Builders of small foam model aircraft need a very light rotary servo to move a control surface through a wire linkage. It follows the receiver's pulses and holds its position. This version turns in the reversed sense, so that mirrored linkages need no special transmitter setting.

We make small drives on our own lines. At this volume we can pay for tooling, but not for hand fitting or adjustment. The works must run, with the lead attached, before the case is closed, so that faults are found early. A repairer must be able to open the case with hand tools. Each servo ships with its lead, a one-armed horn, a two-armed horn and their screw. It flies dry, in dusty air; it need not be waterproof.

| Item | Target or limit |
|---|---|
| Yearly volume | 200,000 |
| Mass without lead, plug and horns | 1.9 g |
| Mass with plug, horns and horn screw, without lead | 2.4 g |
| Overall size, without lead and horn | 26 × 9.5 × 22 mm high |
| Opening for the body | 18.5 × 9.5 mm |
| Mounting | two 1.2 mm holes, 20.4 mm apart |
| Stall torque at 5 V | 9.1 mN m |
| Unloaded speed at 5 V | 1,520°/s (60° in 0.04 s) |
| Short working push | 0.12 kg, 6.6 mm from the axis |
| Travel | 180°, for pulses of 0.5 to 2.5 ms |
| Supply | 3.7 to 5 V, 0.7 W at most |
| Receiver | JR plug, 0.64 mm square pins at 2.54 mm |
| Linkage wire | 0.6 mm |
| Works cost, complete | €2 |

---

**Getting the torque out of half a gram of motor**

1. **Torque and speed together fix the ratio.** The working push asks 0.12 kg × 9.81 × 6.6 mm = 7.8 mN m, 85% of the stall torque. At stall the linkage sees 9.1 / 6.6 = 1.4 N there, but 9.1 / 4 = 2.3 N at a horn hole 4 mm out, so bearings are sized for 2.3 N. I take a bought coreless motor, 4.05 × 8.1 mm and 0.50 g, giving 0.066 mN m and 54,000 rpm at 3.7 V. The speed target is 253 rpm, so the ratio must be near 213. At 65% efficiency, 0.066 × 212.6 × 0.65 = 9.1 mN m. A 6 mm motor of equal length would weigh about 0.50 × (6 / 4.05)² = 1.1 g, over half the mass allowed.

2. **Four stages, because three are too wide.** Three equal stages need about 6:1 each: 9 teeth driving 54. At module 0.15 that wheel is about 8.4 mm over its teeth, and at module 0.2 over 10.8 mm. Even a 9.5 mm case with 0.6 mm walls has only 8.3 mm inside. Four stages (9:41, 10:42, 9:30, 9:30) give 212.6:1 with no wheel over 6.6 mm. The two slow stages have module 0.2 for strength.

3. **The train climbs between two shafts.** Five axes in a row would need 15.45 mm of centres, 5.2 mm for the end radii and 1.2 mm of walls: 21.9 mm, against an opening of 18.5 mm. Instead the first and third gears spin on one steel pin, and the second gear spins under the output on the sensor's shaft. Motor, pin and output stand in line at 3.75 and 3.9 mm centres, in a case 16.7 × 8.4 mm.

**Knowing the angle, and carrying the horn, for €2**

4. **A potentiometer rather than a magnet and sensor chip.** The cost aim decides this. Its brass shaft also carries the second gear and steadies the output's lower end. A D-shaped bore, 0.04 mm tight, turns it without lost motion.

5. **A plain bearing at the top.** With horn and tooth forces adding, the turret's bore carries about 5.4 N: 2.3 × 1.36 from the horn, 3.3 × 0.68 from the mesh (9.1 / 3.0 = 3.0 N round the wheel, or 3.3 N along its 22.5° line of action). Over 3.05 × 0.65 mm that is 2.7 MPa. A ball bearing would add cost and mass for little gain. A 3.8 mm shoulder under the roof takes a pull on the horn.

6. **Plastic gears of two kinds.** Brass would bring the four gears from about 0.2 g to 1.3 g. Acetal and nylon alternate, so like never runs on like. The last mesh carries 9.1 / 3.0 = 3.0 N over a 2.3 mm face. I estimate 23 MPa in its pinion and 31 MPa in its wheel, with one tooth tip loaded and before any notch factor; this is still to be tested. The 0.6 mm pin, held at both ends, bends under that mesh: 3.3 × 4.25 × 1.5 / 5.75 = 3.7 N mm, about 170 MPa.

7. **Long teeth against loose centres.** Bores and seats can open a mesh by about 0.1 mm. Lengthened teeth should keep the contact ratio just above 1 even then.

**A case that closes over finished works**

8. **A separate carrier.** A gear deck moulded into the case would save a piece, but motor and board would then be soldered inside it. The carrier holds motor, potentiometer, pin and board in the open, where they can be tested.

9. **One deep shell and a shallow base.** The shell holds both the output's bearing and the pin's upper seat, so one core sets their distance. The seam lies 4.1 mm up, level with the mounting tabs. Walls are 0.6 mm PA6, which flows well into thin sections and is tough enough for thread-forming screws.

10. **A slot for the lead.** A closed hole would mean threading the lead before soldering it. The shell's slot is open at the rim and passes down over the lead; a dovetailed shutter on the base closes it below.

11. **Four screws rather than welding.** The case must open again. Each 0.8 × 13 mm screw enters its boss by 3 mm. Together they weigh 0.20 g.

**Board, lead and horns**

12. **Control.** The board, 15 × 6.9 × 0.4 mm, lies under the motor. It carries a microcontroller and a 1 A bridge; the motor draws 3.7 V / 27 Ω = 137 mA at stall. Firmware reverses the sense and halves the duty in a lasting stall. On a 5 V supply it is to hold the motor to 3.7 V up to half speed and give it 4.2 V above that, since 3.7 V would leave under 1 rpm for gear drag. To reverse, it is first to brake the motor almost to rest by shorting it. Neither is in the model yet, which caps the motor at 3.7 V throughout. The lead is a ribbon of three 0.6 mm cores, glued in a notch in the deck so that a pull doesn't reach its solder joints.

13. **Horns.** A 21-tooth spline lets a horn be set in steps of 17°. Both horns have 0.65 mm holes for the wire; the double one reaches 6.6 mm.

**Making**

- Shell, base, carrier, first and third gears, horns: PA6, injection moulded. Draft is 0.5° on the case walls, and no case piece needs a slide.
- Motor pinion, second gear, output gear: acetal, injection moulded. The compound gears and output gear are gated in wells 0.3 mm deep, so scars stay clear of the next face.
- Label: PET film, die cut. Board: two-layer FR4, parts on top, reflowed.
- Bought: motor, potentiometer, gear pin, case and horn screws, lead with plug.

**Assembly and service**

1. Press the pinion onto the motor, backing the shaft through the rear cap.
2. Press the gear pin and potentiometer into the carrier from above, and the motor from below.
3. Fit the board, with its lead, over the five stiff pins; solder, lay the lead in its notch, glue it and test.
4. Drop on the greased first, second and third gears, then press on the output gear at mid-travel. Set a jig in the shell's place, gripping the deck clear of its crush ribs and holding the output and the pin's top; run the gears both ways and lift it off.
5. Lower the shell, close the base from below and drive the screws.
6. Test the servo, label it, and pack it with horns and horn screw.

For service, remove the horn, screws and base and pull off the shell; the output gear then pulls off its shaft and the others follow.

**Check against the brief**

- Volume: to be tested on the line. Formed pieces and straight assembly moves serve it. Crush ribs take up play without hand fitting; whether laying and gluing the lead can keep pace must be tried too.
- Mass, bare: missed. Case pieces 0.96, motor can 0.48, sensor, board, pin and screws 0.41, output 0.15, gears 0.10, rotor 0.02: about 2.1 g, before the board's chips, solder and grease. At least 0.22 g must go: two case screws instead of four save 0.10 g, and thinner case walls must save the rest, with stiffness, mould filling and a seam that still shuts at the two corners without screws to be worked out.
- Mass with plug and horns: missed, about 2.6 g on the same count. The same saving brings it to about 2.4 g.
- Overall size: met, 23.2 × 8.4 × 19.95 mm against 26 × 9.5 × 22 mm.
- Opening: met, body 16.7 × 8.4 mm in 18.5 × 9.5 mm.
- Mounting holes: met, 1.2 mm at 20.4 mm.
- Stall torque: to be tested. The calculated 9.1 mN m has no margin and rests on 65% efficiency.
- Speed: to be tested. At 3.7 V, 54,000 / 212.6 = 254 rpm would leave gear drag under 1 rpm. At the 4.2 V that the firmware is to give above half speed, the motor's constant of 0.6 mN m/A makes (4.2 − 0.3) / 0.0006 = 6,500 rad/s, or 62,000 rpm; 62,000 / 212.6 = 292 rpm, which leaves 39 rpm for drag. The cost in brush life is to be tested too.
- Push: to be tested with the torque. It is for short pushes; the lasting rating is 4.55 mN m.
- Travel: 180° fits between stops 100° either side of centre. Pulse response and reversed sense are to be tested with the firmware.
- Holding position: not shown. With its centres 0.11 mm open, the last mesh has 0.03 + 2 × 0.11 × tan 22.5° = 0.12 mm of backlash; 0.12 / 3 = 0.04 rad, so this mesh alone frees the horn by about 2.3°; the other three, as far open, add about 0.9°, or 3.2° in all. The buyer must say how much the control surface allows; if less, the seats must be held closer.
- Supply: to be tested. The stalled motor takes 3.7 × 0.137 = 0.51 W, leaving 0.19 W for the rest. Speeding up from half speed on 4.2 V it takes less, 4.2 × (4.2 − 1.7) / 27 = 0.39 W. Reversed at full speed it would take 4.2 × (4.2 + 3.9) / 27 = 1.3 W, so the firmware must first brake it by shorting it, which draws nothing from the supply. At 3.7 V the bridge's drop costs some torque.
- Plug and wire: met, standard JR socket for 0.64 mm pins at 2.54 mm, and 0.65 mm holes for 0.6 mm wire.
- Test before closing: met. Motor, sensor and board are tested in step 3, and the gears run open in step 4. Only the shell holds the output and the pin's top, so a jig stands in for it there; it costs line time, and must be ready before the line starts.
- Reopening: met, by four screws with a PH000 cross recess.
- Dust: to be tested. The seam overlaps by 0.5 mm, but the lead's opening isn't sealed.
- Cost: not costed; bought pieces, moulding and line time must be added up against the €2 before release. Potentiometer, plain bearings and moulded gears serve it.

Weak spots: there is no clutch, so a hard knock on the horn can strip teeth; which knock they must survive is still to be asked of the buyer, and then tested. The carrier's centres must lie within 0.02 mm, so its core pins will be corrected after the first shots. Press fits in plastic will relax, and the motor pinion's bore, stretched by 0.04 / 0.56 = 7%, may split: its press must be worked out afresh and aged samples tried before the moulds are cut. Gate scars must stay below 0.3 mm.

Still open, and not in the model that follows:

- Lighter case with two screws: holds up release, as the moulds depend on it.
- Firmware for 4.2 V and for braking before a reversal: holds up release, as speed and supply depend on it.
- Speed and brush life at 4.2 V: hold up release until measured.
- Motor pinion's press fit: holds up release, as its mould depends on it.
- Free play allowed at the horn: holds up release until the buyer gives it, as the seats' tolerances depend on it.
- Cost: holds up release until added up.

design.py (build123d, millimetres) builds the pieces and their assembly, and ends with product, the parts list, where each made piece names the folder of its shop programs. Its other words: bodies: what moves as one, the first standing still; joins: how the copies of a body hold; joints: a tree, each at 0 in the pose drawn; couples: gears, screws, belts and cables; cables: drawn only; order: each copy with the way it comes from, and how far; show: about six seconds of the product at work; beside: lies by the product; part_of: the larger machine; carries: the load of its use; yearly: how many are made in a year; spec: the ratings, loads, sizes and flows of such a product; drives: what moves each axis; tools: tool points with their payload; tolerances: datums, sizes and fits that matter, by piece. Part 1 of 2:

FILE: design.py
"""Sub-micro digital servo, 1.9 g, reversed, with its lead, two horns and their screw."""

import math

from build123d import *


# Case; all heights are taken from its underside
CASE_L, CASE_W, CASE_H = 16.7, 8.4, 15.2
CORNER_R, EDGE_R, INSIDE_R = 0.5, 0.25, 0.2
DRAFT = 0.5
WALL, ROOF = 0.6, 0.7
ROOM_L, ROOM_W, ROOM_R = CASE_L - 2 * WALL, CASE_W - 2 * WALL, 0.25
CEILING_Z = CASE_H - ROOF
SEAM_Z = 4.1  # the screws draw the shell's rim hard onto the base
TONGUE_T, TONGUE_H, TONGUE_PLAY, TONGUE_RELIEF = 0.25, 0.5, 0.05, 0.1  # sets the shell on the base
LEAD_IN = 0.1
TAB_SPAN, TAB_W, TAB_T, TAB_EDGE_R = 23.2, 7.3, 1.2, 0.15
MOUNT_PITCH, MOUNT_D = 20.4, 1.2

# Turret
TURRET_Z, TURRET_R, TURRET_DRAFT = 17.55, 4.05, 1
LOBE_W, LOBE_END, LOBE_BLEND = 4.7, 3.25, 0.8
TURRET_ROOF_Z = TURRET_Z - WALL
COLLAR_D, COLLAR_H = 4.6, 0.15
DIMPLE_D, DIMPLE_DEPTH = 1.1, 0.3
LABEL_X, LABEL_L, LABEL_W, LABEL_T, LABEL_R, LABEL_MARGIN = 5.85, 3, 7.1, 0.1, 0.3, 0.15
PANEL_X = 3.65  # where the label's sunk panel begins

# The lead's way out: a slot in the end wall, open to the rim, which a dovetailed shutter on the base closes up to the lead
WINDOW_Z, WINDOW_W, WINDOW_H = 13.75, 2, 1.1
SLOT_TOP, SILL_Z = WINDOW_Z + WINDOW_H / 2, WINDOW_Z - WINDOW_H / 2
SLOT_TAPER, SLOT_DOVETAIL, SHUTTER_T = 3.5, 20, 0.72

# Gear train: module, teeth of the pinion, teeth of the wheel; 212.6 to 1 in all
STAGES = [(0.15, 9, 41), (0.15, 10, 42), (0.2, 9, 30), (0.2, 9, 30)]
# Pressure angle, the pinion's shift, and the addenda of pinion and wheel in modules. The teeth are long: the contact ratio is about 1.4 on
# true centres, and stays over 1 where bores, journal and seats open a mesh by all their play (0.09 in the first stage, 0.11 in the others)
TOOTH_FORMS = [(20, 0.45, 0.97, 1.3), (20, 0.45, 1, 1.45), (22.5, 0.3, 1, 1.17), (22.5, 0.4, 0.95, 1.25)]
TIP_CLEARANCE, ROOT_ROUND, BACKLASH = 0.2, 0.42, 0.15  # in modules
FLANK_SHARES = (0, 0.15, 0.3, 0.65, 1)  # the ends and middles of a flank's two arcs, as shares of its height
WHEEL_SIDES = (180, 180, 0, 180)  # where each pinion finds its wheel, in degrees from +x
CENTRES = [module * (pinion + wheel) / 2 for module, pinion, wheel in STAGES]
RATIOS = [wheel / pinion for _, pinion, wheel in STAGES]
OUTPUT_X = -3.8
PIN_X = OUTPUT_X + CENTRES[3]
MOTOR_X = PIN_X + CENTRES[0]
# Each compound gear: height of its underside, face of its wheel, length over its pinion
FIRST_Z, FIRST_FACE, FIRST_L = 10.8, 0.7, 1.85
SECOND_Z, SECOND_FACE, SECOND_L = 11.7, 0.9, 2
THIRD_Z, THIRD_FACE, THIRD_L = 12.75, 0.85, 3.5
END_PLAY = 0.1  # at each face of each gear
BORE_PLAY, BORE_BAND = 0.04, 0.03  # on the diameter, and plus or minus on each small moulded bore
GATES, GATE_R, GATE_WELL_D, GATE_WELL_DEPTH = 3, 1.8, 0.9, 0.3  # wells keep the gate scars off the deck and the next wheel
PINION_Z, PINION_L, PINION_NOSE_D, PINION_NOSE_ANGLE = 10.65, 2, 0.7, 35
PIN_D, PIN_L, PIN_BOSS_D = 0.6, 8, 1.8
PIN_TOP_Z, PIN_SPARE = 16.95, 0.15  # pressed to this height; it is ordered to within 0.1 of its length, which the hole's spare depth takes up
PIN_VENT_D = 0.3  # the pin's seat ends in a ledge round this hole, which keeps the pin in
PIN_Z = PIN_TOP_Z - PIN_L
SHAFT_PRESS, SLIP = 0.04, 0.02  # on the diameter; a press fit stays tight over the whole band of its bore

# Output gear
OUTPUT_Z, OUTPUT_FACE, OUTPUT_TIP_Z = 13.8, 2.3, 19.95
THRUST_D, THRUST_PLAY, JOURNAL_D, JOURNAL_PLAY = 3.8, 0.2, 3.05, 0.08
CORING_D, CORING_W, CORING_DEPTH = 2.1, 1, 1.3
GATE_RIB_R, GATE_RIB_W = (CORING_D + CORING_W) / 2, 0.6
SPLINE_D, SPLINE_ROOT_D, SPLINE_TEETH, SPLINE_L, SPLINE_CHAMFER = 3, 2.7, 21, 2.2, 0.15
SPLINE_CREST = 0.33  # half the width of a tooth's round crest, in pitches
HORN_PILOT_D, HORN_PILOT_DEPTH = 0.95, 3  # for the horn screw
TRAVEL, STOP_AT = 90, 100  # degrees to each side of centre: for pulses of 0.5 and 2.5 ms, and at the stop lugs
STOP_TAB_R, STOP_TAB_ANGLE, STOP_LUG_R, STOP_LUG_ANGLE, STOP_LUG_H = 3.2, 30, 2.1, 24, 0.6

# Motor and potentiometer; both have stiff pins that go straight into the board
MOTOR_D, MOTOR_L, MOTOR_NOSE_D, MOTOR_NOSE_H = 4.05, 8.1, 1, 0.05
MOTOR_SHAFT_D, MOTOR_SHAFT_OUT, MOTOR_SHAFT_IN, MOTOR_PIN_Y = 0.6, 1.25, 7, 0.9
MOTOR_ANVIL_D = 0.5  # through this hole in the rear cap an anvil backs the shaft while the pinion is pressed on
POT_D, POT_H, POT_FLAT, POT_PIN_Y = 5.6, 2.2, 2.45, 2.05
POT_JOURNAL_D, POT_SHAFT_D, POT_SHAFT_FLAT, POT_FLAT_L, POT_SHAFT_TIP_Z = 1.1, 0.8, 0.2, 1.5, 16.2
TERMINAL_D, TERMINAL_PROUD = 0.3, 0.35  # the pins end so far under the board, and need no clipping
UNIT_PLAY = 0.01  # radial, between the fixed and the turning part of a bought unit

# Carrier
DECK_Z, DECK_T, DECK_L, DECK_W = 10.5, 0.7, 15.1, 6.9
DECK_UNDER = DECK_Z - DECK_T
SLEEVE_L, POT_LEDGE_D, PIN_PAD_D = 4, 4.5, 1.4
LIP_R, LIP_H = 1.3, 0.6
# Crush ribs centre motor and potentiometer in their seats, and the deck in the shell
SEAT_GAP, RIB_R, RIB_BITE, SEAT_RIBS, RIB_START = 0.08, 0.25, 0.04, 4, 0.4
DECK_RIB_X, DECK_RIB_Y = 5.2, 2.05
LEG_R, FOOT_R, FOOT_GAP, FOOT_PLAY = 1.25, 0.85, 0.1, 0.05
PIP_D, PIP_H = 0.4, FOOT_GAP + RIB_BITE
GRIP_W = 1.85
GUARD_X, GUARD_W, GUARD_H = MOTOR_X + 1.85, 2.6, 2.2

# Board and screws
BOARD_Z, BOARD_L, BOARD_W, BOARD_T = 1.4, 15, 6.9, 0.4
BOARD_TOP, BOARD_NOTCH_R = BOARD_Z + BOARD_T, FOOT_R + FOOT_PLAY
WIRE_HOLE_X, WIRE_HOLE_PITCH, WIRE_HOLE_D = 6.55, 1, 0.5
SCREW_X, SCREW_Y, NOTCH_R = 7, 2.85, 0.5
SCREW_D, SCREW_PITCH, SCREW_L, SCREW_THREAD_L, SCREW_HEAD_D, SCREW_HEAD_H = 0.8, 0.25, 13, 4, 1.4, 0.4
CROSS_L, CROSS_W, CROSS_DEPTH = 0.65, 0.15, 0.2  # the recess, in diameters of the head
SCREW_CLEAR_D, SCREW_PILOT_D, SCREW_SEAT_D, SCREW_SEAT_Z = 0.95, 0.64, 1.6, 0.5
BOSS_R, PAD_R, PAD_Z = 0.8, 1.35, 1
CORNERS = [(1, 1), (-1, 1), (-1, -1), (1, -1)]
SCREWS = [(sx * SCREW_X, sy * SCREW_Y) for sx, sy in CORNERS]

# Horns
HUB_D = 4.25  # wide enough to go round the spline
HUB_H, SOCKET_DEPTH, SPLINE_PLAY, HORN_HOLE_D = 2.2, 1.6, 0.04, 1.3
ARM_T, ARM_TIP_R, ARM_BLEND, ARM_EDGE_R = 0.8, 0.95, 0.8, 0.15
LINK_RADII, LINK_D = (4, 5.3, 6.6), 0.65
SINGLE_END, DOUBLE_END = 6.4, 7.5  # both horns share one hole pattern and hub
SINGLE_AT, SINGLE_TURN, DOUBLE_AT, DOUBLE_TURN = (3.8, -17), -32, (-5.2, -29.9), -19
# The screw that holds either horn on the spline comes loose with them
HORN_SCREW_D, HORN_SCREW_PITCH, HORN_SCREW_L, HORN_SCREW_HEAD_D, HORN_SCREW_HEAD_H, HORN_SCREW_AT = 1.2, 0.35, 3, 2.4, 0.6, (3, 7)

PLUG_PITCH, PLUG_W, PLUG_T, PLUG_L = 2.54, 7.9, 2.6, 14
PLUG_KEY = 0.6  # two bevelled edges on its back let it into the receiver one way only
CAVITY, MOUTH, MOUTH_L, MOUTH_FLARE = 1.8, 1, 0.6, 0.25
LATCH_WINDOW_Y, LATCH_TIP_Y, LATCH_ROOT_Y, LATCH_W = 3.7, 5.8, 7.7, 1.2
CONTACT_BOX, CONTACT_T, CONTACT_BOX_L, CONTACT_L, CRIMP_L = 1.74, 0.2, 5.15, 11.2, 3.6
HEADER_PIN, CONTACT_GRIP = 0.64, 0.1
PLUG_AT, PLUG_TURN, PLUG_TILT = (8.3, -27.4, 0), -44, 30

CORE_D = 0.6
LEAD_X, LEAD_BEND_R = 6.9, 1.85  # its way inside the case
COIL_R, COIL_FRONT = 2.7, Vector(-0.3, -0.9, 0.3)
COIL_ENTRY, COIL_ENTRY_HEADING, COIL_START = (12.6, 3.1, 13.1), (1, 0.7, -0.1), -0.4  # the last in quarter turns from the top
COIL_EXIT, COIL_EXIT_HEADING = (20.4, -12.6, 9.8), (-0.6, -1, -0.3)
COIL_CENTRES = [(13.4, 0.9, 13.7), (14.5, -0.8, 12.7), (15.6, -2.5, 11.4), (16.8, -4.2, 10.4), (18, -5.9, 9.7), (19.3, -7.5, 9), (21.6, -9, 7.6)]

UPWARD, DOWNWARD = [0, 0, 1], [0, 0, -1]
UP = (Align.CENTER, Align.CENTER, Align.MIN)
DOWN = (Align.CENTER, Align.CENTER, Align.MAX)


def level(z):
    return Plane.XY.offset(z)


def edges_at(builder, z):
    """The edges that lie flat at that height."""
    return builder.edges().filter_by(Plane.XY).filter_by_position(Axis.Z, z - 0.01, z + 0.01)


def polar(radius, angle):
    return radius * math.cos(angle), radius * math.sin(angle)


def involute_outline(module, count, pressure_angle, shift, addendum, dedendum, thinning=0, turn=0):
    """A spur gear with round roots and a tooth on +x, turned by so many pitches. Each flank follows the involute in arcs, as the wire cuts its mould."""
    alpha = math.radians(pressure_angle)
    pitch_r = module * count / 2
    base_r = pitch_r * math.cos(alpha)
    tip_r, root_r = pitch_r + module * (addendum + shift), pitch_r - module * (dedendum - shift)
    foot_r = root_r + module * ROOT_ROUND
    start_r = max(base_r, foot_r)

    def half_angle(r):
        phi = math.acos(min(1, base_r / r))
        return (math.pi / 2 + 2 * shift * math.tan(alpha) - thinning) / count + math.tan(alpha) - alpha - math.tan(phi) + phi

    radii = [start_r + (tip_r - start_r) * share for share in FLANK_SHARES]
    step = 2 * math.pi / count
    with BuildLine(mode=Mode.PRIVATE) as tooth:
        for side in (-1, 1):
            flank = [polar(r, side * half_angle(r)) for r in radii]
            ThreePointArc(flank[:3])
            ThreePointArc(flank[2:])
            if foot_r < base_r:
                Line(polar(foot_r, side * half_angle(foot_r)), flank[0])
        ThreePointArc(polar(tip_r, -half_angle(tip_r)), (tip_r, 0), polar(tip_r, half_angle(tip_r)))
        ThreePointArc(polar(foot_r, half_angle(foot_r)), polar(root_r, step / 2), polar(foot_r, step - half_angle(foot_r)))
    with BuildSketch(mode=Mode.PRIVATE) as gear:
        make_face([edge.rotate(Axis.Z, (k + turn) * 360 / count) for k in range(count) for edge in tooth.edges()])
    return gear.sketch


def wheel_outline(stage):
    (module, _, count), (pressure_angle, shift, pinion_addendum, addendum) = STAGES[stage], TOOTH_FORMS[stage]
    return involute_outline(module, count, pressure_angle, -shift, addendum, pinion_addendum + TIP_CLEARANCE, thinning=BACKLASH)


def pinion_outline(stage):
    """A gap of each pinion faces a tooth of its wheel."""
    (module, count, _), (pressure_angle, shift, addendum, wheel_addendum) = STAGES[stage], TOOTH_FORMS[stage]
    return involute_outline(module, count, pressure_angle, shift, addendum, wheel_addendum + TIP_CLEARANCE, turn=count * WHEEL_SIDES[stage] / 360 + 0.5)


def spline_outline(play=0):
    """The 21-tooth serration that the output and the horns share."""
    tip_r, root_r, step = (SPLINE_D + play) / 2, (SPLINE_ROOT_D + play) / 2, 2 * math.pi / SPLINE_TEETH
    flank_r = root_r + (tip_r - root_r) * (1 - 2 * SPLINE_CREST)
    with BuildSketch(mode=Mode.PRIVATE) as spline:
        with BuildLine():
            for k in range(SPLINE_TEETH):
                ThreePointArc(polar(flank_r, (k - SPLINE_CREST) * step), polar(tip_r, k * step), polar(flank_r, (k + SPLINE_CREST) * step))
                ThreePointArc(polar(flank_r, (k + SPLINE_CREST) * step), polar(root_r, (k + 0.5) * step), polar(flank_r, (k + 1 - SPLINE_CREST) * step))
        make_face()
    return spline.sketch


def sector(inner_r, outer_r, start, sweep):
    with BuildSketch(mode=Mode.PRIVATE) as ring:
        with BuildLine():
            outer = CenterArc((0, 0), outer_r, start, sweep)
            inner = CenterArc((0, 0), inner_r, start, sweep)
            Line(outer @ 0, inner @ 0)
            Line(outer @ 1, inner @ 1)
        make_face()
    return ring.sketch


def corner_patches(radius):
    """Four patches, each round a screw and running out beyond its corner of the case."""
    size = 4 * radius + 2 * WALL
    with BuildSketch(mode=Mode.PRIVATE) as patches:
        with GridLocations(2 * (SCREW_X - radius) + size, 2 * (SCREW_Y - radius) + size, 2, 2):
            RectangleRounded(size, size, radius)
    return patches.sketch


def turret_outline(inset=0):
    with BuildSketch(mode=Mode.PRIVATE) as turret:
        with Locations((OUTPUT_X, 0)):
            Circle(TURRET_R - inset)
        with Locations(((OUTPUT_X + LOBE_END - inset) / 2, 0)):
            SlotOverall(LOBE_END - inset - OUTPUT_X, LOBE_W - 2 * inset)
        waist = [v for v in turret.vertices() if abs(v.Y) > 1 and OUTPUT_X < v.X < PIN_X]
        fillet(waist, LOBE_BLEND + inset)
    return turret.sketch


def lean(z):
    """How far the shell's walls have drawn in at that height."""
    return (z - SEAM_Z) * math.tan(math.radians(DRAFT))


def slot_half_width(x, z):
    """The lead's slot widens toward the rim and toward the room."""
    return WINDOW_W / 2 + (SLOT_TOP - z) * math.tan(math.radians(SLOT_TAPER)) + (CASE_L / 2 - x) * math.tan(math.radians(SLOT_DOVETAIL))


def slot_section(z, inner_x, outer_x, play=0):
    inner, outer = (slot_half_width(x, z) - play for x in (inner_x, outer_x))
    with BuildSketch(level(z), mode=Mode.PRIVATE) as section:
        Polygon((inner_x, -inner), (outer_x, -outer), (outer_x, outer), (inner_x, inner), align=None)
    return section.sketch


def make_upper_shell():
    rebate = 2 * (TONGUE_T + TONGUE_PLAY)
    with BuildPart() as shell:
        with BuildSketch(level(SEAM_Z)):
            RectangleRounded(CASE_L, CASE_W, CORNER_R)
        extrude(amount=CASE_H - SEAM_Z, taper=DRAFT)
        fillet(shell.edges().group_by(Axis.Z)[-1], EDGE_R)
        with BuildSketch(level(CEILING_Z)):
            add(turret_outline())
        extrude(amount=TURRET_Z - CEILING_Z, taper=TURRET_DRAFT)
        fillet(shell.edges().group_by(Axis.Z)[-1], EDGE_R)
        with Locations((OUTPUT_X, 0, TURRET_Z)):
            Cone(COLLAR_D / 2, (COLLAR_D - COLLAR_H) / 2, COLLAR_H, align=UP)
        with BuildSketch(level(CASE_H)):
            with Locations((PANEL_X, 0)):
                RectangleRounded(LABEL_X + LABEL_L / 2 + LABEL_MARGIN - PANEL_X, LABEL_W + 2 * LABEL_MARGIN, LABEL_R + LABEL_MARGIN, align=(Align.MIN, Align.CENTER))
        extrude(amount=-LABEL_T, mode=Mode.SUBTRACT)

        # The room inside, which leaves a screw boss in each corner above the deck
        with BuildSketch(level(SEAM_Z)):
            RectangleRounded(ROOM_L + rebate, ROOM_W + rebate, ROOM_R + TONGUE_PLAY)
        extrude(amount=TONGUE_H + TONGUE_RELIEF, mode=Mode.SUBTRACT)
        with BuildSketch(level(SEAM_Z)):
            RectangleRounded(ROOM_L, ROOM_W, ROOM_R)
        extrude(amount=CEILING_Z - SEAM_Z, taper=DRAFT, mode=Mode.SUBTRACT)
        step = edges_at(shell, SEAM_Z + TONGUE_H + TONGUE_RELIEF)
        chamfer([e for e in step if abs(e.center().X) < ROOM_L / 2 and abs(e.center().Y) < ROOM_W / 2], LEAD_IN)
        fillet(edges_at(shell, CEILING_Z), INSIDE_R)
        with BuildSketch(level(CEILING_Z + INSIDE_R)):
            add(corner_patches(BOSS_R))
            Rectangle(ROOM_L + WALL / 2, ROOM_W + WALL / 2, mode=Mode.INTERSECT)
        extrude(amount=DECK_Z - CEILING_Z - INSIDE_R, taper=DRAFT)
        with BuildSketch(level(CEILING_Z)):
            add(turret_outline(WALL))
        extrude(amount=TURRET_ROOF_Z - CEILING_Z, taper=TURRET_DRAFT, mode=Mode.SUBTRACT)
        fillet(edges_at(shell, TURRET_ROOF_Z), INSIDE_R)
        with Locations([(x, y, DECK_Z) for x, y in SCREWS]):
            Cylinder(SCREW_PILOT_D / 2, CEILING_Z - DECK_Z, align=UP, mode=Mode.SUBTRACT)
            Cone(SCREW_PILOT_D / 2 + LEAD_IN, SCREW_PILOT_D / 2, SCREW_PITCH, align=UP, mode=Mode.SUBTRACT)

        # Stop lugs and the seat of the gear pin
        lug_face = 180 - STOP_AT - STOP_TAB_ANGLE / 2
        with BuildSketch(level(TURRET_ROOF_Z)):
            with Locations((OUTPUT_X, 0)):
                add(sector(STOP_LUG_R, TURRET_R - WALL / 2, lug_face - STOP_LUG_ANGLE, STOP_LUG_ANGLE))
            mirror(about=Plane.XZ)
        extrude(amount=-STOP_LUG_H)
        seat_z, seat_r = THIRD_Z + THIRD_L + END_PLAY, (PIN_D + SLIP) / 2
        with Locations((PIN_X, 0, seat_z)):
            Cylinder(PIN_BOSS_D / 2, TURRET_ROOF_Z - seat_z, align=UP)
            Cylinder(seat_r, PIN_TOP_Z + END_PLAY - seat_z, align=UP, mode=Mode.SUBTRACT)
            Cylinder(PIN_VENT_D / 2, TURRET_Z - seat_z, align=UP, mode=Mode.SUBTRACT)
            Cone(seat_r + LEAD_IN, seat_r, LEAD_IN, align=UP, mode=Mode.SUBTRACT)
        with Locations((PIN_X, 0, TURRET_Z)):
            Hole(DIMPLE_D / 2, DIMPLE_DEPTH)

        # The output's bearing, and the slot for the lead
        journal_r = (JOURNAL_D + JOURNAL_PLAY) / 2
        with Locations((OUTPUT_X, 0, TURRET_ROOF_Z)):
            Cylinder(journal_r, WALL + COLLAR_H, align=UP, mode=Mode.SUBTRACT)
            Cone(journal_r + LEAD_IN, journal_r, LEAD_IN, align=UP, mode=Mode.SUBTRACT)
        loft([slot_section(z, CASE_L / 2 - SHUTTER_T, CASE_L / 2 + LEAD_IN) for z in (SEAM_Z, SLOT_TOP)], ruled=True, mode=Mode.SUBTRACT)
    return shell.part


def make_base():
    with BuildPart() as base:
        with BuildSketch(level(SEAM_Z)):
            RectangleRounded(TAB_SPAN, TAB_W, CORNER_R)
        extrude(amount=-TAB_T, taper=DRAFT)
        fillet(base.edges().group_by(Axis.Z)[0] + base.edges().group_by(Axis.Z)[-1], TAB_EDGE_R)
        with BuildSketch(level(SEAM_Z)):
            RectangleRounded(CASE_L, CASE_W, CORNER_R)
        extrude(amount=-SEAM_Z, taper=DRAFT)
        fillet(base.edges().group_by(Axis.Z)[0], TAB_EDGE_R)
        roots = [e for e in edges_at(base, SEAM_Z - TAB_T).filter_by(Axis.Y) if abs(e.center().X) < CASE_L / 2]
        fillet(roots, TAB_EDGE_R)
        with GridLocations(MOUNT_PITCH, 0, 2, 1):
            Hole(MOUNT_D / 2)

        # Tongue, room for the board, and a pad round each screw
        with BuildSketch(level(SEAM_Z)):
            RectangleRounded(ROOM_L + 2 * TONGUE_T, ROOM_W + 2 * TONGUE_T, ROOM_R)
        extrude(amount=TONGUE_H)
        chamfer(base.edges().group_by(Axis.Z)[-1], LEAD_IN, LEAD_IN / 2)
        with BuildSketch(level(SEAM_Z + TONGUE_H)):
            RectangleRounded(ROOM_L, ROOM_W, ROOM_R)
        extrude(amount=WALL - SEAM_Z - TONGUE_H, taper=DRAFT, mode=Mode.SUBTRACT)
        fillet(edges_at(base, WALL), INSIDE_R)
        with BuildSketch(level(WALL)):
            add(corner_patches(PAD_R))
            Rectangle(ROOM_L + WALL / 2, ROOM_W + WALL / 2, mode=Mode.INTERSECT)
        extrude(amount=PAD_Z - WALL)
        with Locations([Plane((x, y, 0), z_dir=(0, 0, -1)) for x, y in SCREWS]):
            CounterBoreHole(SCREW_CLEAR_D / 2, SCREW_SEAT_D / 2, SCREW_SEAT_Z, PAD_Z)
        # A pip under each of the carrier's feet gives way at a few newtons, so that the seam always shuts
        inward = (FOOT_R + NOTCH_R + 2 * FOOT_PLAY) / 2 * math.cos(math.radians(45))
        with Locations((0, 0, PAD_Z)), GridLocations(2 * (SCREW_X - inward), 2 * (SCREW_Y - inward), 2, 2):
            Cone(PIP_D / 2, PIP_D / 4, PIP_H, align=UP)

        # The shutter slides up the shell's slot, and stands on a rib of the end wall
        inner_x = CASE_L / 2 - SHUTTER_T
        with BuildSketch(level(SEAM_Z)):
            with Locations((inner_x, 0)):
                Rectangle(SHUTTER_T / 2, 2 * (slot_half_width(inner_x, SEAM_Z) - TONGUE_PLAY), align=(Align.MIN, Align.CENTER))
        extrude(amount=WALL - SEAM_Z, taper=-DRAFT)
        loft([slot_section(z, inner_x + lean(z), CASE_L / 2 - lean(z), TONGUE_PLAY) for z in (SEAM_Z, SILL_Z)], ruled=True)
        fillet(base.edges().group_by(Axis.Z)[-1].filter_by(Axis.Y), TAB_EDGE_R)
    return base.part


def seat_ribs(diameter):
    """The crush ribs of a seat for a body of that diameter."""
    with BuildSketch(mode=Mode.PRIVATE) as ribs:
        with PolarLocations(diameter / 2 - RIB_BITE + RIB_R, SEAT_RIBS, start_angle=180 / SEAT_RIBS):
            Circle(RIB_R)
    return ribs.sketch


def make_carrier():
    # The gear deck, with seats for motor, potentiometer and gear pin. It is pressed into the shell up to the screw bosses, and the screws pass it freely
    with BuildPart() as carrier:
        rib_inset = lean(DECK_Z) + RIB_R - RIB_BITE
        with BuildSketch(level(DECK_Z)):
            Rectangle(DECK_L, DECK_W)
            with GridLocations(2 * DECK_RIB_X, ROOM_W - 2 * rib_inset, 2, 2):
                Circle(RIB_R)
            with GridLocations(ROOM_L - 2 * rib_inset, 2 * DECK_RIB_Y, 2, 2):
                Circle(RIB_R)
            add(corner_patches(NOTCH_R), mode=Mode.SUBTRACT)
            # The lead is laid into this notch from the side, and a dab of glue there and on the motor's sleeve keeps a pull off its solder joints
            with Locations((LEAD_X - CORE_D / 2 - SLIP, 0)):
                RectangleRounded(4 * CORE_D, GRIP_W, CORE_D / 2, align=(Align.MIN, Align.CENTER), mode=Mode.SUBTRACT)
            chamfer([v for v in vertices() if v.X > LEAD_X and abs(v.Y) < GRIP_W / 2 + LEAD_IN], 2 * LEAD_IN)
        extrude(amount=-DECK_T)

        # The board lies against the ends of four legs; their feet set it by its corner notches, and back the deck against a push on the horn
        with BuildSketch(level(DECK_UNDER)):
            add(corner_patches(LEG_R))
            Rectangle(DECK_L, DECK_W, mode=Mode.INTERSECT)
            add(corner_patches(NOTCH_R), mode=Mode.SUBTRACT)
        extrude(amount=BOARD_TOP - DECK_UNDER, taper=DRAFT)
        leg_ends = carrier.faces().group_by(Axis.Z)[0]
        with BuildSketch(level(BOARD_TOP)):
            add([end.moved(Pos(Z=-BOARD_TOP)) for end in leg_ends])
            add(corner_patches(FOOT_R), mode=Mode.INTERSECT)
        extrude(amount=BOARD_TOP - PAD_Z - FOOT_GAP, dir=DOWNWARD)

        # The potentiometer is pressed from above onto a ledge, and the motor from below against a lip; both end flush with the deck
        sleeve_r, pocket_r, ledge_z, mouth_z = MOTOR_D / 2 + SEAT_GAP, POT_D / 2 + SEAT_GAP, DECK_Z - POT_H, DECK_Z - SLEEVE_L
        with Locations((MOTOR_X, 0, DECK_Z)):
            Cylinder(MOTOR_D / 2 + WALL, SLEEVE_L, align=DOWN)
        with Locations((OUTPUT_X, 0, DECK_Z)):
            Cylinder(POT_D / 2 + WALL, POT_H + WALL, align=DOWN)
        with Locations((PIN_X, 0, DECK_Z)):
            Box(2 * (CENTRES[0] - sleeve_r) - WALL, PIN_BOSS_D, DECK_Z - PIN_Z + PIN_SPARE + WALL, align=DOWN)
        with Locations((MOTOR_X, 0, mouth_z)):
            Cylinder(sleeve_r, SLEEVE_L, align=UP, mode=Mode.SUBTRACT)
            Cone(sleeve_r + 2 * LEAD_IN, sleeve_r, 3 * LEAD_IN, align=UP, mode=Mode.SUBTRACT)
        with BuildSketch(level(DECK_Z)):
            with Locations((MOTOR_X, 0)):
                add(seat_ribs(MOTOR_D))
        extrude(amount=RIB_START - SLEEVE_L)
        with BuildSketch(level(DECK_Z)):
            with Locations((MOTOR_X, 0)):
                add(sector(LIP_R, MOTOR_D / 2 + WALL, -90, 180))
        extrude(amount=LIP_H)
        with BuildSketch(level(DECK_Z)):
            with Locations((OUTPUT_X, 0)):
                add(d_outline(pocket_r, POT_FLAT + SEAT_GAP / 2))
        extrude(amount=-POT_H, mode=Mode.SUBTRACT)
        with BuildSketch(level(ledge_z)):
            with Locations((OUTPUT_X, 0)):
                add(seat_ribs(POT_D))
        extrude(amount=POT_H - RIB_START)
        with BuildSketch(level(ledge_z)):
            with Locations((OUTPUT_X, 0)):
                Circle(POT_LEDGE_D / 2)
            with Locations((OUTPUT_X, POT_PIN_Y)):
                SlotCenterToCenter(2 * WIRE_HOLE_PITCH, 2.5 * TERMINAL_D)
        extrude(amount=-WALL, mode=Mode.SUBTRACT)

        pad_z, pin_r = FIRST_Z - END_PLAY, (PIN_D - SHAFT_PRESS) / 2
        with Locations((PIN_X, 0, pad_z)):
            Cylinder(PIN_PAD_D / 2, pad_z - DECK_Z, align=DOWN)
            Hole(pin_r, pad_z - PIN_Z + PIN_SPARE)
            Cone(pin_r, pin_r + LEAD_IN, 2 * LEAD_IN, align=DOWN, mode=Mode.SUBTRACT)
        # The guard keeps the lead off the motor pinion
        with BuildSketch(level(DECK_Z + LIP_H)):
            with Locations((GUARD_X, 0)):
                SlotOverall(GUARD_W, DECK_T, rotation=90)
        extrude(amount=GUARD_H - LIP_H, taper=DRAFT)
    return carrier.part


def d_outline(radius, flat):
    """A circle with a flat toward +x."""
    with BuildSketch(mode=Mode.PRIVATE) as outline:
        Circle(radius)
        with Locations((flat + radius, 0)):
            Rectangle(2 * radius, 2 * radius, mode=Mode.SUBTRACT)
    return outline.sketch


def compound_gear(stage, face, length, shaft_d):
    # The wheel of one stage under the pinion of the next
    with BuildPart() as gear:
        extrude(wheel_outline(stage), face)
        with BuildSketch(level(face)):
            add(pinion_outline(stage + 1))
        extrude(amount=length - face)
        bore_r = (shaft_d + BORE_PLAY) / 2
        Hole(bore_r)
        Cone(bore_r + LEAD_IN / 2, bore_r, LEAD_IN, align=UP, mode=Mode.SUBTRACT)
        with PolarLocations(GATE_R, GATES):
            Cylinder(GATE_WELL_D / 2, GATE_WELL_DEPTH, align=UP, mode=Mode.SUBTRACT)
    return gear.part


def make_first_gear():
    return compound_gear(0, FIRST_FACE, FIRST_L, PIN_D)


def make_second_gear():
    return compound_gear(1, SECOND_FACE, SECOND_L, POT_SHAFT_D)


def make_third_gear():
    return compound_gear(2, THIRD_FACE, THIRD_L, PIN_D)


def make_motor_pinion():
    # Pressed warm onto the knurled shaft until the bore's floor meets its tip, with the shaft backed up from behind
    with BuildPart() as pinion:
        extrude(pinion_outline(0), PINION_L)
        # The teeth run out in a cone, which leads the first gear into mesh
        with Locations((0, 0, PINION_L)):
            Cone(PINION_NOSE_D / 2 + PINION_L * math.tan(math.radians(PINION_NOSE_ANGLE)), PINION_NOSE_D / 2, PINION_L, align=DOWN, mode=Mode.INTERSECT)
        bore_r = (MOTOR_SHAFT_D - SHAFT_PRESS) / 2
        Cylinder(bore_r, DECK_Z + MOTOR_SHAFT_OUT - PINION_Z, align=UP, mode=Mode.SUBTRACT)
        Cone(bore_r + LEAD_IN / 2, bore_r, 2 * LEAD_IN, align=UP, mode=Mode.SUBTRACT)
    return pinion.part


def make_output_gear():
    length, thrust_z = OUTPUT_TIP_Z - OUTPUT_Z, TURRET_ROOF_Z - THRUST_PLAY - OUTPUT_Z
    with BuildPart() as gear:
        with BuildSketch(level(length - SPLINE_L)):
            add(spline_outline())
        extrude(amount=SPLINE_L)
        with Locations((0, 0, length)):
            Cone(SPLINE_D / 2 - SPLINE_CHAMFER + SPLINE_L, SPLINE_D / 2 - SPLINE_CHAMFER, SPLINE_L, align=DOWN, mode=Mode.INTERSECT)
        Cylinder(JOURNAL_D / 2, length - SPLINE_L, align=UP)
        Cylinder(THRUST_D / 2, thrust_z, align=UP)
        extrude(wheel_outline(3), OUTPUT_FACE)
        fillet(edges_at(gear, OUTPUT_FACE).sort_by(SortBy.LENGTH)[-1], INSIDE_R)
        # The stop tab fills the two gaps that lie farthest from the pinion
        extrude(sector(SPLINE_D / 2, STOP_TAB_R, 180 - STOP_TAB_ANGLE / 2, STOP_TAB_ANGLE), thrust_z)
        with Locations((0, 0, length)):
            CounterSinkHole(HORN_PILOT_D / 2, HORN_PILOT_D / 2 + SPLINE_CHAMFER, HORN_PILOT_DEPTH, 90)

        # The wheel is cored from below, round the bore for the potentiometer shaft
        with BuildSketch() as pockets:
            Circle(CORING_D / 2 + CORING_W)
            Circle(CORING_D / 2, mode=Mode.SUBTRACT)
            with PolarLocations(GATE_RIB_R, GATES):
                Rectangle(2 * CORING_W, GATE_RIB_W, mode=Mode.SUBTRACT)
            fillet(pockets.vertices(), GATE_RIB_W / 2)
        extrude(amount=CORING_DEPTH, mode=Mode.SUBTRACT)
        fillet(edges_at(gear, CORING_DEPTH), INSIDE_R)
        # The ribs between the pockets carry the gates, in wells that keep the scars off the third gear
        with PolarLocations(GATE_RIB_R, GATES):
            Cylinder(GATE_WELL_D / 2, GATE_WELL_DEPTH, align=UP, mode=Mode.SUBTRACT)
        # The bore starts round and free, so that the gear can be turned to find the flat, and ends as a tight D whose floor
        # sits on the shaft's tip; it grips round and flat alike, and leaves no lost motion
        pilot_r, bore_r, floor_z = (POT_SHAFT_D + SLIP) / 2, (POT_SHAFT_D - SHAFT_PRESS) / 2, POT_SHAFT_TIP_Z - OUTPUT_Z
        Cylinder(pilot_r, floor_z - POT_FLAT_L + END_PLAY, align=UP, mode=Mode.SUBTRACT)
        Cone(pilot_r + LEAD_IN, pilot_r, LEAD_IN, align=UP, mode=Mode.SUBTRACT)
        extrude(d_outline(bore_r, POT_SHAFT_FLAT - SHAFT_PRESS / 2), floor_z, mode=Mode.SUBTRACT)
    return gear.part


def horn(arm, holes):
    """An arm, flat on z = 0, with its hub and the socket for the spline above it."""
    with BuildPart() as part:
        extrude(arm, ARM_T)
        Cylinder(HUB_D / 2, HUB_H, align=UP)
        fillet(part.edges().group_by(Axis.Z)[-1], ARM_EDGE_R)
        with BuildSketch(level(HUB_H)):
            add(spline_outline(SPLINE_PLAY))
        extrude(amount=-SOCKET_DEPTH, mode=Mode.SUBTRACT)
        with Locations((0, 0, HUB_H)):
            CounterSinkHole(HORN_HOLE_D / 2, SPLINE_D / 2 + LEAD_IN, HUB_H, 90)
        with Locations([(x, 0) for x in holes]):
            Hole(LINK_D / 2)
    return part.part


def make_single_horn():
    with BuildSketch() as arm:
        Circle(HUB_D / 2)
        with Locations((-SINGLE_END / 2, 0)):
            SlotOverall(SINGLE_END, 2 * ARM_TIP_R)
        fillet([v for v in arm.vertices() if -HUB_D / 2 < v.X < -ARM_TIP_R], ARM_BLEND)
    return horn(arm.sketch, [-r for r in LINK_RADII[:2]])


def make_double_horn():
    reach = DOUBLE_END - ARM_TIP_R
    tangent = math.acos((HUB_D / 2 - ARM_TIP_R) / reach)
    at_hub, at_tip = Vector(polar(HUB_D / 2, tangent)), Vector(reach, 0) + Vector(polar(ARM_TIP_R, tangent))
    with BuildSketch() as arm:
        with BuildLine():
            RadiusArc((0, HUB_D / 2), at_hub, HUB_D / 2)
            Line(at_hub, at_tip)
            RadiusArc(at_tip, (DOUBLE_END, 0), ARM_TIP_R)
            mirror(about=Plane.XZ)
            mirror(about=Plane.YZ)
        make_face()
    return horn(arm.sketch, [side * r for side in (-1, 1) for r in LINK_RADII])


def make_label():
    with BuildPart() as label:
        with BuildSketch():
            RectangleRounded(LABEL_L, LABEL_W, LABEL_R)
        extrude(amount=LABEL_T)
    return label.part


LEAD_HOLES = [(WIRE_HOLE_X, k * WIRE_HOLE_PITCH) for k in (1, 0, -1)]  # ground, supply, signal
POT_HOLES = [(OUTPUT_X + k * WIRE_HOLE_PITCH, POT_PIN_Y) for k in (1, 0, -1)]  # supply, wiper, ground
MOTOR_HOLES = [(MOTOR_X, k * MOTOR_PIN_Y) for k in (-1, 1)]


def make_control_board():
    with BuildPart() as board:
        with BuildSketch():
            Rectangle(BOARD_L, BOARD_W)
            add(corner_patches(BOARD_NOTCH_R), mode=Mode.SUBTRACT)
            with Locations(LEAD_HOLES + POT_HOLES + MOTOR_HOLES):
                Circle(WIRE_HOLE_D / 2, mode=Mode.SUBTRACT)
        extrude(amount=BOARD_T)
    return board.part


def make_motor_can():
    with BuildPart() as can:
        Cylinder(MOTOR_D / 2, MOTOR_L, align=DOWN)
        fillet(can.edges(), 2 * LEAD_IN)
        Cylinder(MOTOR_NOSE_D / 2, MOTOR_NOSE_H, align=UP)
        with Locations((0, 0, MOTOR_NOSE_H)):
            Hole(MOTOR_SHAFT_D / 2 + UNIT_PLAY, MOTOR_NOSE_H + MOTOR_SHAFT_IN + UNIT_PLAY)
            Hole(MOTOR_ANVIL_D / 2)
    return can.part


def make_motor_shaft():
    with BuildPart() as shaft:
        with Locations((0, 0, MOTOR_SHAFT_OUT)):
            Cylinder(MOTOR_SHAFT_D / 2, MOTOR_SHAFT_OUT + MOTOR_SHAFT_IN, align=DOWN)
        chamfer(shaft.edges().group_by(Axis.Z)[-1], LEAD_IN / 2)
    return shaft.part


def make_potentiometer_body():
    with BuildPart() as body:
        extrude(d_outline(POT_D / 2, POT_FLAT), -POT_H)
        chamfer(body.edges().group_by(Axis.Z)[0], 2 * LEAD_IN)
        Hole(POT_JOURNAL_D / 2 + UNIT_PLAY, POT_H - WALL + UNIT_PLAY)
    return body.part


def terminal_pin(root_z):
    """From the underside of its unit down through the board, with a pointed tip."""
    with BuildPart() as pin:
        Cylinder(TERMINAL_D / 2, root_z - BOARD_Z + TERMINAL_PROUD, align=DOWN)
        chamfer(pin.edges().group_by(Axis.Z)[0], TERMINAL_D / 3)
    return pin.part


def make_motor_pin():
    return terminal_pin(DECK_Z - MOTOR_L)


def make_potentiometer_pin():
    return terminal_pin(DECK_Z - POT_H)


def make_potentiometer_shaft():
    """A shoulder carries the second gear, and the tip carries the output gear."""
    with BuildPart() as shaft:
        with BuildSketch(level(WALL - POT_H)):
            Circle(POT_JOURNAL_D / 2)
        extrude(amount=SECOND_Z - END_PLAY - DECK_Z + POT_H - WALL)
        Cylinder(POT_SHAFT_D / 2, POT_SHAFT_TIP_Z - DECK_Z, align=UP)
        with Locations((POT_SHAFT_FLAT + POT_SHAFT_D / 2, 0, POT_SHAFT_TIP_Z - DECK_Z)):
            Box(POT_SHAFT_D, POT_SHAFT_D, POT_FLAT_L, align=DOWN, mode=Mode.SUBTRACT)
        chamfer(shaft.edges().group_by(Axis.Z)[-1], LEAD_IN / 2)
    return shaft.part


def make_gear_pin():
    with BuildPart() as pin:
        Cylinder(PIN_D / 2, PIN_L, align=UP)
        chamfer(pin.edges().filter_by(GeomType.CIRCLE), PIN_D / 10)
    return pin.part


def pan_head_screw(diameter, pitch, length, head_d, head_h):
    with BuildPart() as screw:
        Cylinder(head_d / 2, head_h, align=UP)
        fillet(screw.edges().group_by(Axis.Z)[-1], head_h / 3)
        Cylinder(diameter / 2, length, align=DOWN)
        chamfer(screw.edges().group_by(Axis.Z)[0], pitch / 2)
        with BuildSketch(level(head_h)):
            Rectangle(CROSS_L * head_d, CROSS_W * head_d)
            Rectangle(CROSS_W * head_d, CROSS_L * head_d)
        extrude(amount=-CROSS_DEPTH * head_d, mode=Mode.SUBTRACT)
    return screw.part


def make_case_screw():
    return pan_head_screw(SCREW_D, SCREW_PITCH, SCREW_L, SCREW_HEAD_D, SCREW_HEAD_H)


def make_horn_screw():
    return pan_head_screw(HORN_SCREW_D, HORN_SCREW_PITCH, HORN_SCREW_L, HORN_SCREW_HEAD_D, HORN_SCREW_HEAD_H)


def make_plug_housing():
    """The mouths lie on y = 0, the latches on top."""
    skin = (PLUG_T - CAVITY) / 2
    with BuildPart() as plug:
        Box(PLUG_W, PLUG_L, PLUG_T, align=(Align.CENTER, Align.MIN, Align.MIN))
        chamfer(plug.edges().filter_by(Axis.Y).group_by(Axis.Z)[0], PLUG_KEY)
        with BuildSketch(Plane.XZ.offset(-MOUTH_L)):
            with Locations([(k * PLUG_PITCH, PLUG_T / 2) for k in (-1, 0, 1)]):
                Rectangle(CAVITY, CAVITY)
        extrude(amount=-PLUG_L, mode=Mode.SUBTRACT)
        with BuildSketch(Plane.XZ):
            with Locations([(k * PLUG_PITCH, PLUG_T / 2) for k in (-1, 0, 1)]):
                Rectangle(MOUTH + 2 * MOUTH_FLARE, MOUTH + 2 * MOUTH_FLARE)
        extrude(amount=-MOUTH_L, taper=math.degrees(math.atan(MOUTH_FLARE / MOUTH_L)), mode=Mode.SUBTRACT)
        with BuildSketch(level(PLUG_T)):
            with Locations([(k * PLUG_PITCH, LATCH_WINDOW_Y) for k in (-1, 0, 1)]):
                Rectangle(CAVITY, LATCH_ROOT_Y - LATCH_WINDOW_Y, align=(Align.CENTER, Align.MIN))
            with Locations([(k * PLUG_PITCH, LATCH_TIP_Y) for k in (-1, 0, 1)]):
                Rectangle(LATCH_W, LATCH_ROOT_Y - LATCH_TIP_Y, align=(Align.CENTER, Align.MIN), mode=Mode.SUBTRACT)
        extrude(amount=-skin, mode=Mode.SUBTRACT)
        # Each latch drops behind the box of its contact
        with Locations([(k * PLUG_PITCH, LATCH_TIP_Y, PLUG_T - skin) for k in (-1, 0, 1)]):
            Box(LATCH_W, 2 * skin, skin, align=(Align.CENTER, Align.MIN, Align.MAX))
    return plug.part


def make_socket_contact():
    """A box for the pin, a neck, and a barrel crimped on the core; along y."""
    with BuildPart() as contact:
        with BuildSketch(Plane.XZ):
            Rectangle(CONTACT_BOX, CONTACT_BOX)
            Rectangle(CONTACT_BOX - 2 * CONTACT_T, HEADER_PIN - CONTACT_GRIP, mode=Mode.SUBTRACT)
        extrude(amount=-CONTACT_BOX_L)
        with Locations((0, 0, -CORE_D / 2 - CONTACT_T / 4)):
            Box(CORE_D + 2 * CONTACT_T + LEAD_IN, CONTACT_L, CONTACT_T, align=(Align.CENTER, Align.MIN, Align.MAX))
        with BuildSketch(Plane.XZ.offset(-CONTACT_L)):
            Circle(CORE_D / 2 + CONTACT_T)
            Circle(CORE_D / 2, mode=Mode.SUBTRACT)
        extrude(amount=CRIMP_L)
    return contact.part


PLUG_PLACE = Pos(PLUG_AT) * Rot(Z=PLUG_TURN) * Rot(X=PLUG_TILT)
CONTACT_PLACES = [PLUG_PLACE * Pos(k * PLUG_PITCH, MOUTH_L, PLUG_T / 2) for k in (-1, 0, 1)]
SINGLE_LEAN = math.degrees(math.asin((HUB_D / 2 - ARM_TIP_R) / (SINGLE_END - ARM_TIP_R)))
SINGLE_PLACE = Pos(*SINGLE_AT, HUB_D / 2) * Rot(Z=SINGLE_TURN) * Rot(X=90) * Rot(Z=SINGLE_LEAN)
DOUBLE_PLACE = Pos(*DOUBLE_AT, HUB_D / 2) * Rot(Z=DOUBLE_TURN) * Rot(X=90)


def station(point, direction):
    return ["case", [round(v, 3) for v in Vector(point)], [round(v, 3) for v in Vector(direction).normalized()]]


def lead_core(index):
    """The way of one core: up from the board, through the deck's notch, out over the shutter, round the coil and into its contact."""
    side, hole, contact = index - 1, LEAD_HOLES[index], CONTACT_PLACES[index]
    y, wall_x = -side * CORE_D, (CASE_L - WALL) / 2 - LEAD_IN
    turned = math.acos(1 - (wall_x - LEAD_X) / LEAD_BEND_R)
    way = [
        station((*hole, BOARD_Z), UPWARD),
        station((*hole, BOARD_TOP), UPWARD),
        station((LEAD_X, y, DECK_Z - SLEEVE_L - CORE_D), UPWARD),
        station((LEAD_X, y, WINDOW_Z - LEAD_BEND_R * math.sin(turned)), UPWARD),
        station((wall_x, y, WINDOW_Z), (math.sin(turned), 0, math.cos(turned))),
    ]
    centres = [Vector(c) for c in COIL_CENTRES]
    axis = (centres[-1] - centres[0]).normalized()
    front = (COIL_FRONT - axis * COIL_FRONT.dot(axis)).normalized()
    top, across = front.cross(axis), axis * side * CORE_D
    way.append(station(Vector(COIL_ENTRY) + across, COIL_ENTRY_HEADING))
    for quarter in range(-1, 4 * len(centres) - 3):
        turn = min(max((quarter - 1) // 4, 0), len(centres) - 2)
        advance = centres[turn + 1] - centres[turn]
        share = max(quarter, COIL_START) / 4
        along_top, along_front = polar(COIL_R, 2 * math.pi * share)
        at = centres[turn] + advance * (share - turn - 1 / 4) + top * along_top + front * along_front
        way.append(station(at + across, (front * along_top - top * along_front) * 2 * math.pi + advance))
    way.append(station(Vector(COIL_EXIT) + across, COIL_EXIT_HEADING))
    inward = (contact * Pos(0, -1, 0)).position - contact.position
    return way + [station((contact * Pos(0, depth, 0)).position, inward) for depth in (PLUG_L, CONTACT_L - CRIMP_L)]

if __name__ == "__main__":
    screw, contact, motor_pin, pot_pin = make_case_screw(), make_socket_contact(), make_motor_pin(), make_potentiometer_pin()
    assembly = Compound(children=[
        Location() * make_base(),  # Base-1
        Location() * make_upper_shell(),  # Upper shell-1
        Location() * make_carrier(),  # Carrier-1
        Pos(LABEL_X, 0, CASE_H - LABEL_T) * make_label(),  # Label-1
        Pos(0, 0, BOARD_Z) * make_control_board(),  # Control board-1
        Pos(MOTOR_X, 0, DECK_Z) * make_motor_can(),  # Motor can-1
        Pos(MOTOR_X, 0, DECK_Z) * make_motor_shaft(),  # Motor shaft-1
        *[Pos(x, y, DECK_Z - MOTOR_L) * motor_pin for x, y in MOTOR_HOLES],  # Motor pin
        Pos(MOTOR_X, 0, PINION_Z) * make_motor_pinion(),  # Motor pinion-1
        Pos(OUTPUT_X, 0, DECK_Z) * make_potentiometer_body(),  # Potentiometer body-1
        Pos(OUTPUT_X, 0, DECK_Z) * make_potentiometer_shaft(),  # Potentiometer shaft-1
        *[Pos(x, y, DECK_Z - POT_H) * pot_pin for x, y in POT_HOLES],  # Potentiometer pin
        Pos(PIN_X, 0, PIN_Z) * make_gear_pin(),  # Gear pin-1
        Pos(PIN_X, 0, FIRST_Z) * make_first_gear(),  # First gear-1
        Pos(OUTPUT_X, 0, SECOND_Z) * make_second_gear(),  # Second gear-1
        Pos(PIN_X, 0, THIRD_Z) * make_third_gear(),  # Third gear-1
        Pos(OUTPUT_X, 0, OUTPUT_Z) * make_output_gear(),  # Output gear-1
        *[Pos(x, y, SCREW_SEAT_Z) * Rot(X=180) * screw for x, y in SCREWS],  # Case screw
        PLUG_PLACE * make_plug_housing(),  # Plug housing-1
        *[place * contact for place in CONTACT_PLACES],  # Socket contact
        SINGLE_PLACE * make_single_horn(),  # Single horn-1
        DOUBLE_PLACE * make_double_horn(),  # Double horn-1
        Pos(*HORN_SCREW_AT, HORN_SCREW_HEAD_H) * Rot(X=180) * make_horn_screw(),  # Horn screw-1
    ])

MOTOR = "coreless DC motor 4 x 8 with solder pins, knurled shaft 0.6, rear cap open behind the shaft, 3.7 V, 27 ohm, 54000 rpm, 0.066 mN m and 137 mA at stall"
POTENTIOMETER = "servo potentiometer 5.6 mm with solder pins, 5k linear, 220 deg, brass D shaft"
PLUG = "servo lead with JR 3-way socket plug, 2.54 mm pitch, AWG 32, 1 A"
SCREW_NAMES = [f"Case screw-{k + 1}" for k in range(len(SCREWS))]
CONTACT_NAMES = [f"Socket contact-{k + 1}" for k in range(len(CONTACT_PLACES))]
MOTOR_PIN_NAMES = [f"Motor pin-{k + 1}" for k in range(len(MOTOR_HOLES))]
POT_PIN_NAMES = [f"Potentiometer pin-{k + 1}" for k in range(len(POT_HOLES))]
# The motor takes 11 mA unloaded, so its constant is (3.7 - 0.3) V / 5655 rad/s = 0.6 mN m/A: 126 mA could give 0.076 mN m, and it is sold with 0.066.
# 0.066 mN m x 212.6 x 65% = 9.1 mN m at stall, or 1.4 N at the outer horn hole; 54000 rpm / 212.6 = 60 degrees in 0.04 s unloaded.
# Stalled, with all the load on the tip of one tooth, the last pinion bears 23 MPa and the output wheel 31, half of what each yields at.
STALL_TORQUE, HORN_FORCE, SPEED = 0.0091, 1.4, 1520

product = {
    "name": "Sub-micro digital servo 1.9 g",
    "yearly": 200000,
    "pieces": {
        "Base": {"folder": "base", "material": "PA6", "finish": "black plastic"},
        "Upper shell": {"folder": "upper_shell", "material": "PA6", "finish": "black plastic"},
        "Carrier": {"folder": "carrier", "material": "PA6", "finish": "black plastic"},
        "Label": {"folder": "label", "material": "PET", "finish": "#2f4f7f plastic"},
        "Control board": {"folder": "control_board", "material": "FR4", "finish": "green"},
        "Motor pinion": {"folder": "motor_pinion", "material": "acetal (POM)", "finish": "white plastic"},
        "First gear": {"folder": "first_gear", "material": "PA6", "finish": "#ece8dc plastic"},
        "Second gear": {"folder": "second_gear", "material": "acetal (POM)", "finish": "white plastic"},
        "Third gear": {"folder": "third_gear", "material": "PA6", "finish": "#ece8dc plastic"},
        "Output gear": {"folder": "output_gear", "material": "acetal (POM)", "finish": "white plastic"},
        "Single horn": {"folder": "single_horn", "material": "PA6", "finish": "#dcdce2 plastic"},
        "Double horn": {"folder": "double_horn", "material": "PA6", "finish": "#dcdce2 plastic"},
        "Motor can": {"bought": MOTOR, "material": "steel, nickel plated", "finish": "nickel", "grams": 0.48},
        "Motor shaft": {"bought": MOTOR, "material": "stainless steel", "finish": "steel", "grams": 0.02},
        "Motor pin": {"bought": MOTOR, "material": "brass, tinned", "finish": "tin", "grams": 0.001},
        "Potentiometer body": {"bought": POTENTIOMETER, "material": "bakelite", "finish": "black plastic", "grams": 0.11},
        "Potentiometer shaft": {"bought": POTENTIOMETER, "material": "brass", "finish": "brass", "grams": 0.04},
        "Potentiometer pin": {"bought": POTENTIOMETER, "material": "brass, tinned", "finish": "tin", "grams": 0.004},
        "Gear pin": {"bought": f"ISO2338 {PIN_D}x{PIN_L}"},
        "Case screw": {"bought": "micro tapping screw for plastics 0.8 x 13, pan head 1.4, cross recess PH000", "material": "steel", "finish": "nickel", "grams": 0.05,
                       "threads": [{"male": True, "d": SCREW_D, "pitch": -SCREW_PITCH, "from": [0, 0, SCREW_THREAD_L - SCREW_L], "to": [0, 0, -SCREW_L]}]},
        "Horn screw": {"bought": "micro tapping screw for plastics 1.2 x 3, pan head 2.4, cross recess PH00", "material": "steel", "finish": "nickel", "grams": 0.04,
                       "threads": [{"male": True, "d": HORN_SCREW_D, "pitch": -HORN_SCREW_PITCH, "from": [0, 0, 0], "to": [0, 0, -HORN_SCREW_L]}]},
        "Plug housing": {"bought": PLUG, "material": "PA6", "finish": "#2e2e38 plastic", "grams": 0.17},
        "Socket contact": {"bought": PLUG, "material": "phosphor bronze", "finish": "nickel", "grams": 0.06},
    },
    "bodies": {
        "case": ["Base-1"],
        "output": ["Output gear-1", "Potentiometer shaft-1"],
        "third gear": ["Third gear-1"],
        "second gear": ["Second gear-1"],
        "first gear": ["First gear-1"],
        "rotor": ["Motor shaft-1", "Motor pinion-1"],
    },
    "joins": [
        ["Label-1", "Upper shell-1", "glue"],
        ["Motor can-1", "Carrier-1", "press"],
        ["Potentiometer body-1", "Carrier-1", "press"],
        ["Gear pin-1", "Carrier-1", "press"],
        ["Carrier-1", "Upper shell-1", "press"],
        *[[pin, "Control board-1", "solder"] for pin in MOTOR_PIN_NAMES + POT_PIN_NAMES],
        ["Motor pinion-1", "Motor shaft-1", "press"],
        ["Output gear-1", "Potentiometer shaft-1", "press"],
    ],
    "joints": [
        # The output's range is the controller's; its tab meets the turret's lugs at STOP_AT
        {"name": "output", "type": "hinge", "on": "case", "moves": "output", "at": [OUTPUT_X, 0, TURRET_Z], "axis": UPWARD, "range": [-TRAVEL, TRAVEL]},
        {"name": "third gear", "type": "hinge", "on": "case", "moves": "third gear", "at": [PIN_X, 0, THIRD_Z], "axis": UPWARD},
        {"name": "second gear", "type": "hinge", "on": "case", "moves": "second gear", "at": [OUTPUT_X, 0, SECOND_Z], "axis": UPWARD},
        {"name": "first gear", "type": "hinge", "on": "case", "moves": "first gear", "at": [PIN_X, 0, FIRST_Z], "axis": UPWARD},
        {"name": "rotor", "type": "hinge", "on": "case", "moves": "rotor", "at": [MOTOR_X, 0, DECK_Z], "axis": UPWARD},
    ],
    "couples": [
        {"follows": "third gear", "drive": "output", "ratio": -RATIOS[3], "between": ["Third gear-1", "Output gear-1"]},
        {"follows": "second gear", "drive": "third gear", "ratio": -RATIOS[2], "between": ["Second gear-1", "Third gear-1"]},
        {"follows": "first gear", "drive": "second gear", "ratio": -RATIOS[1], "between": ["First gear-1", "Second gear-1"]},
        {"follows": "rotor", "drive": "first gear", "ratio": -RATIOS[0], "between": ["Motor pinion-1", "First gear-1"]},
    ],
    "drives": [{"joint": "output", "by": ["Motor can-1", "Motor shaft-1"], "rated": STALL_TORQUE / 2, "peak": STALL_TORQUE, "speed": SPEED, "brake": False}],
    # At a horn's outer hole the load asks 7.8 mN m, 85% of the stall torque, and is for short pushes; with no horn fitted it stands on the spline
    "tools": [{"on": "Output gear-1", "at": [OUTPUT_X, 0, OUTPUT_TIP_Z], "payload_kg": 0.12}],
    # One rail: 3.7 to 5 V from the receiver, 0.19 A at the most, on the lead's red and brown cores; orange carries the pulse to U1.
    # Motor: bridge U2 (1 A), by its two pins. Potentiometer: the rail and U1's converter, by its three pins.
    # U1 cuts the duty so that the motor sees 3.7 V at most, and halves it in a lasting stall. Its firmware is not part of this design.
    # There is no brake, fan or stop button: without power the drive stops.
    "cables": [{"d": CORE_D, "finish": colour, "through": lead_core(k)} for k, colour in enumerate(("#7a2e2a plastic", "#d81f26 plastic", "#f79a1c plastic"))],
    "order": [
        {"group": "motor", "steps": [
            {"put": ["Motor can-1", "Motor shaft-1", *MOTOR_PIN_NAMES]},
            {"put": ["Motor pinion-1"], "from": UPWARD, "travel": 3},
        ]},
        {"put": ["Carrier-1"]},
        {"put": ["Gear pin-1"], "from": UPWARD, "travel": 5},
        {"put": ["Potentiometer body-1", "Potentiometer shaft-1", *POT_PIN_NAMES], "from": UPWARD, "travel": 17},
        # The press holds the motor by its pins, which clocks it to the board
        {"put": ["@motor"], "from": DOWNWARD, "travel": 12},
        # The board comes with the lead soldered in. Its five pins are soldered from below, the lead is laid into the deck's notch, and the open works are tested.
        {"put": ["Control board-1"], "from": DOWNWARD, "travel": 4},
        # Teeth, bores and the output's journal get a plastic-safe synthetic grease
        {"put": ["First gear-1"], "from": UPWARD, "travel": 7},
        {"put": ["Second gear-1"], "from": UPWARD, "travel": 6},
        {"put": ["Third gear-1"], "from": UPWARD, "travel": 5},
        {"put": ["Output gear-1"], "from": UPWARD, "travel": 4},
        # The shell's slot comes down over the lead, and the base's shutter closes it from below
        {"put": ["Upper shell-1"], "from": UPWARD, "travel": 17},
        {"put": ["Base-1"], "from": DOWNWARD, "travel": 13},
        {"put": SCREW_NAMES, "from": DOWNWARD, "travel": 15},
        {"put": ["Label-1"], "from": UPWARD, "travel": 4},
        # The plug comes crimped on the lead; horns and horn screw go into the bag, and the modeller fits them
        {"put": ["Plug housing-1", *CONTACT_NAMES], "from": UPWARD, "travel": 12},
        {"put": ["Single horn-1", "Double horn-1", "Horn screw-1"], "from": UPWARD, "travel": 6},
    ],
    "show": [
        {"move": {"output": TRAVEL}, "seconds": 1.2},
        {"move": {"output": -TRAVEL}, "seconds": 2},
        {"move": {"output": TRAVEL / 2}, "seconds": 1.2},
        {"move": {"output": -TRAVEL / 2}, "seconds": 0.8},
        {"move": {"output": 0}, "seconds": 0.8},
    ],
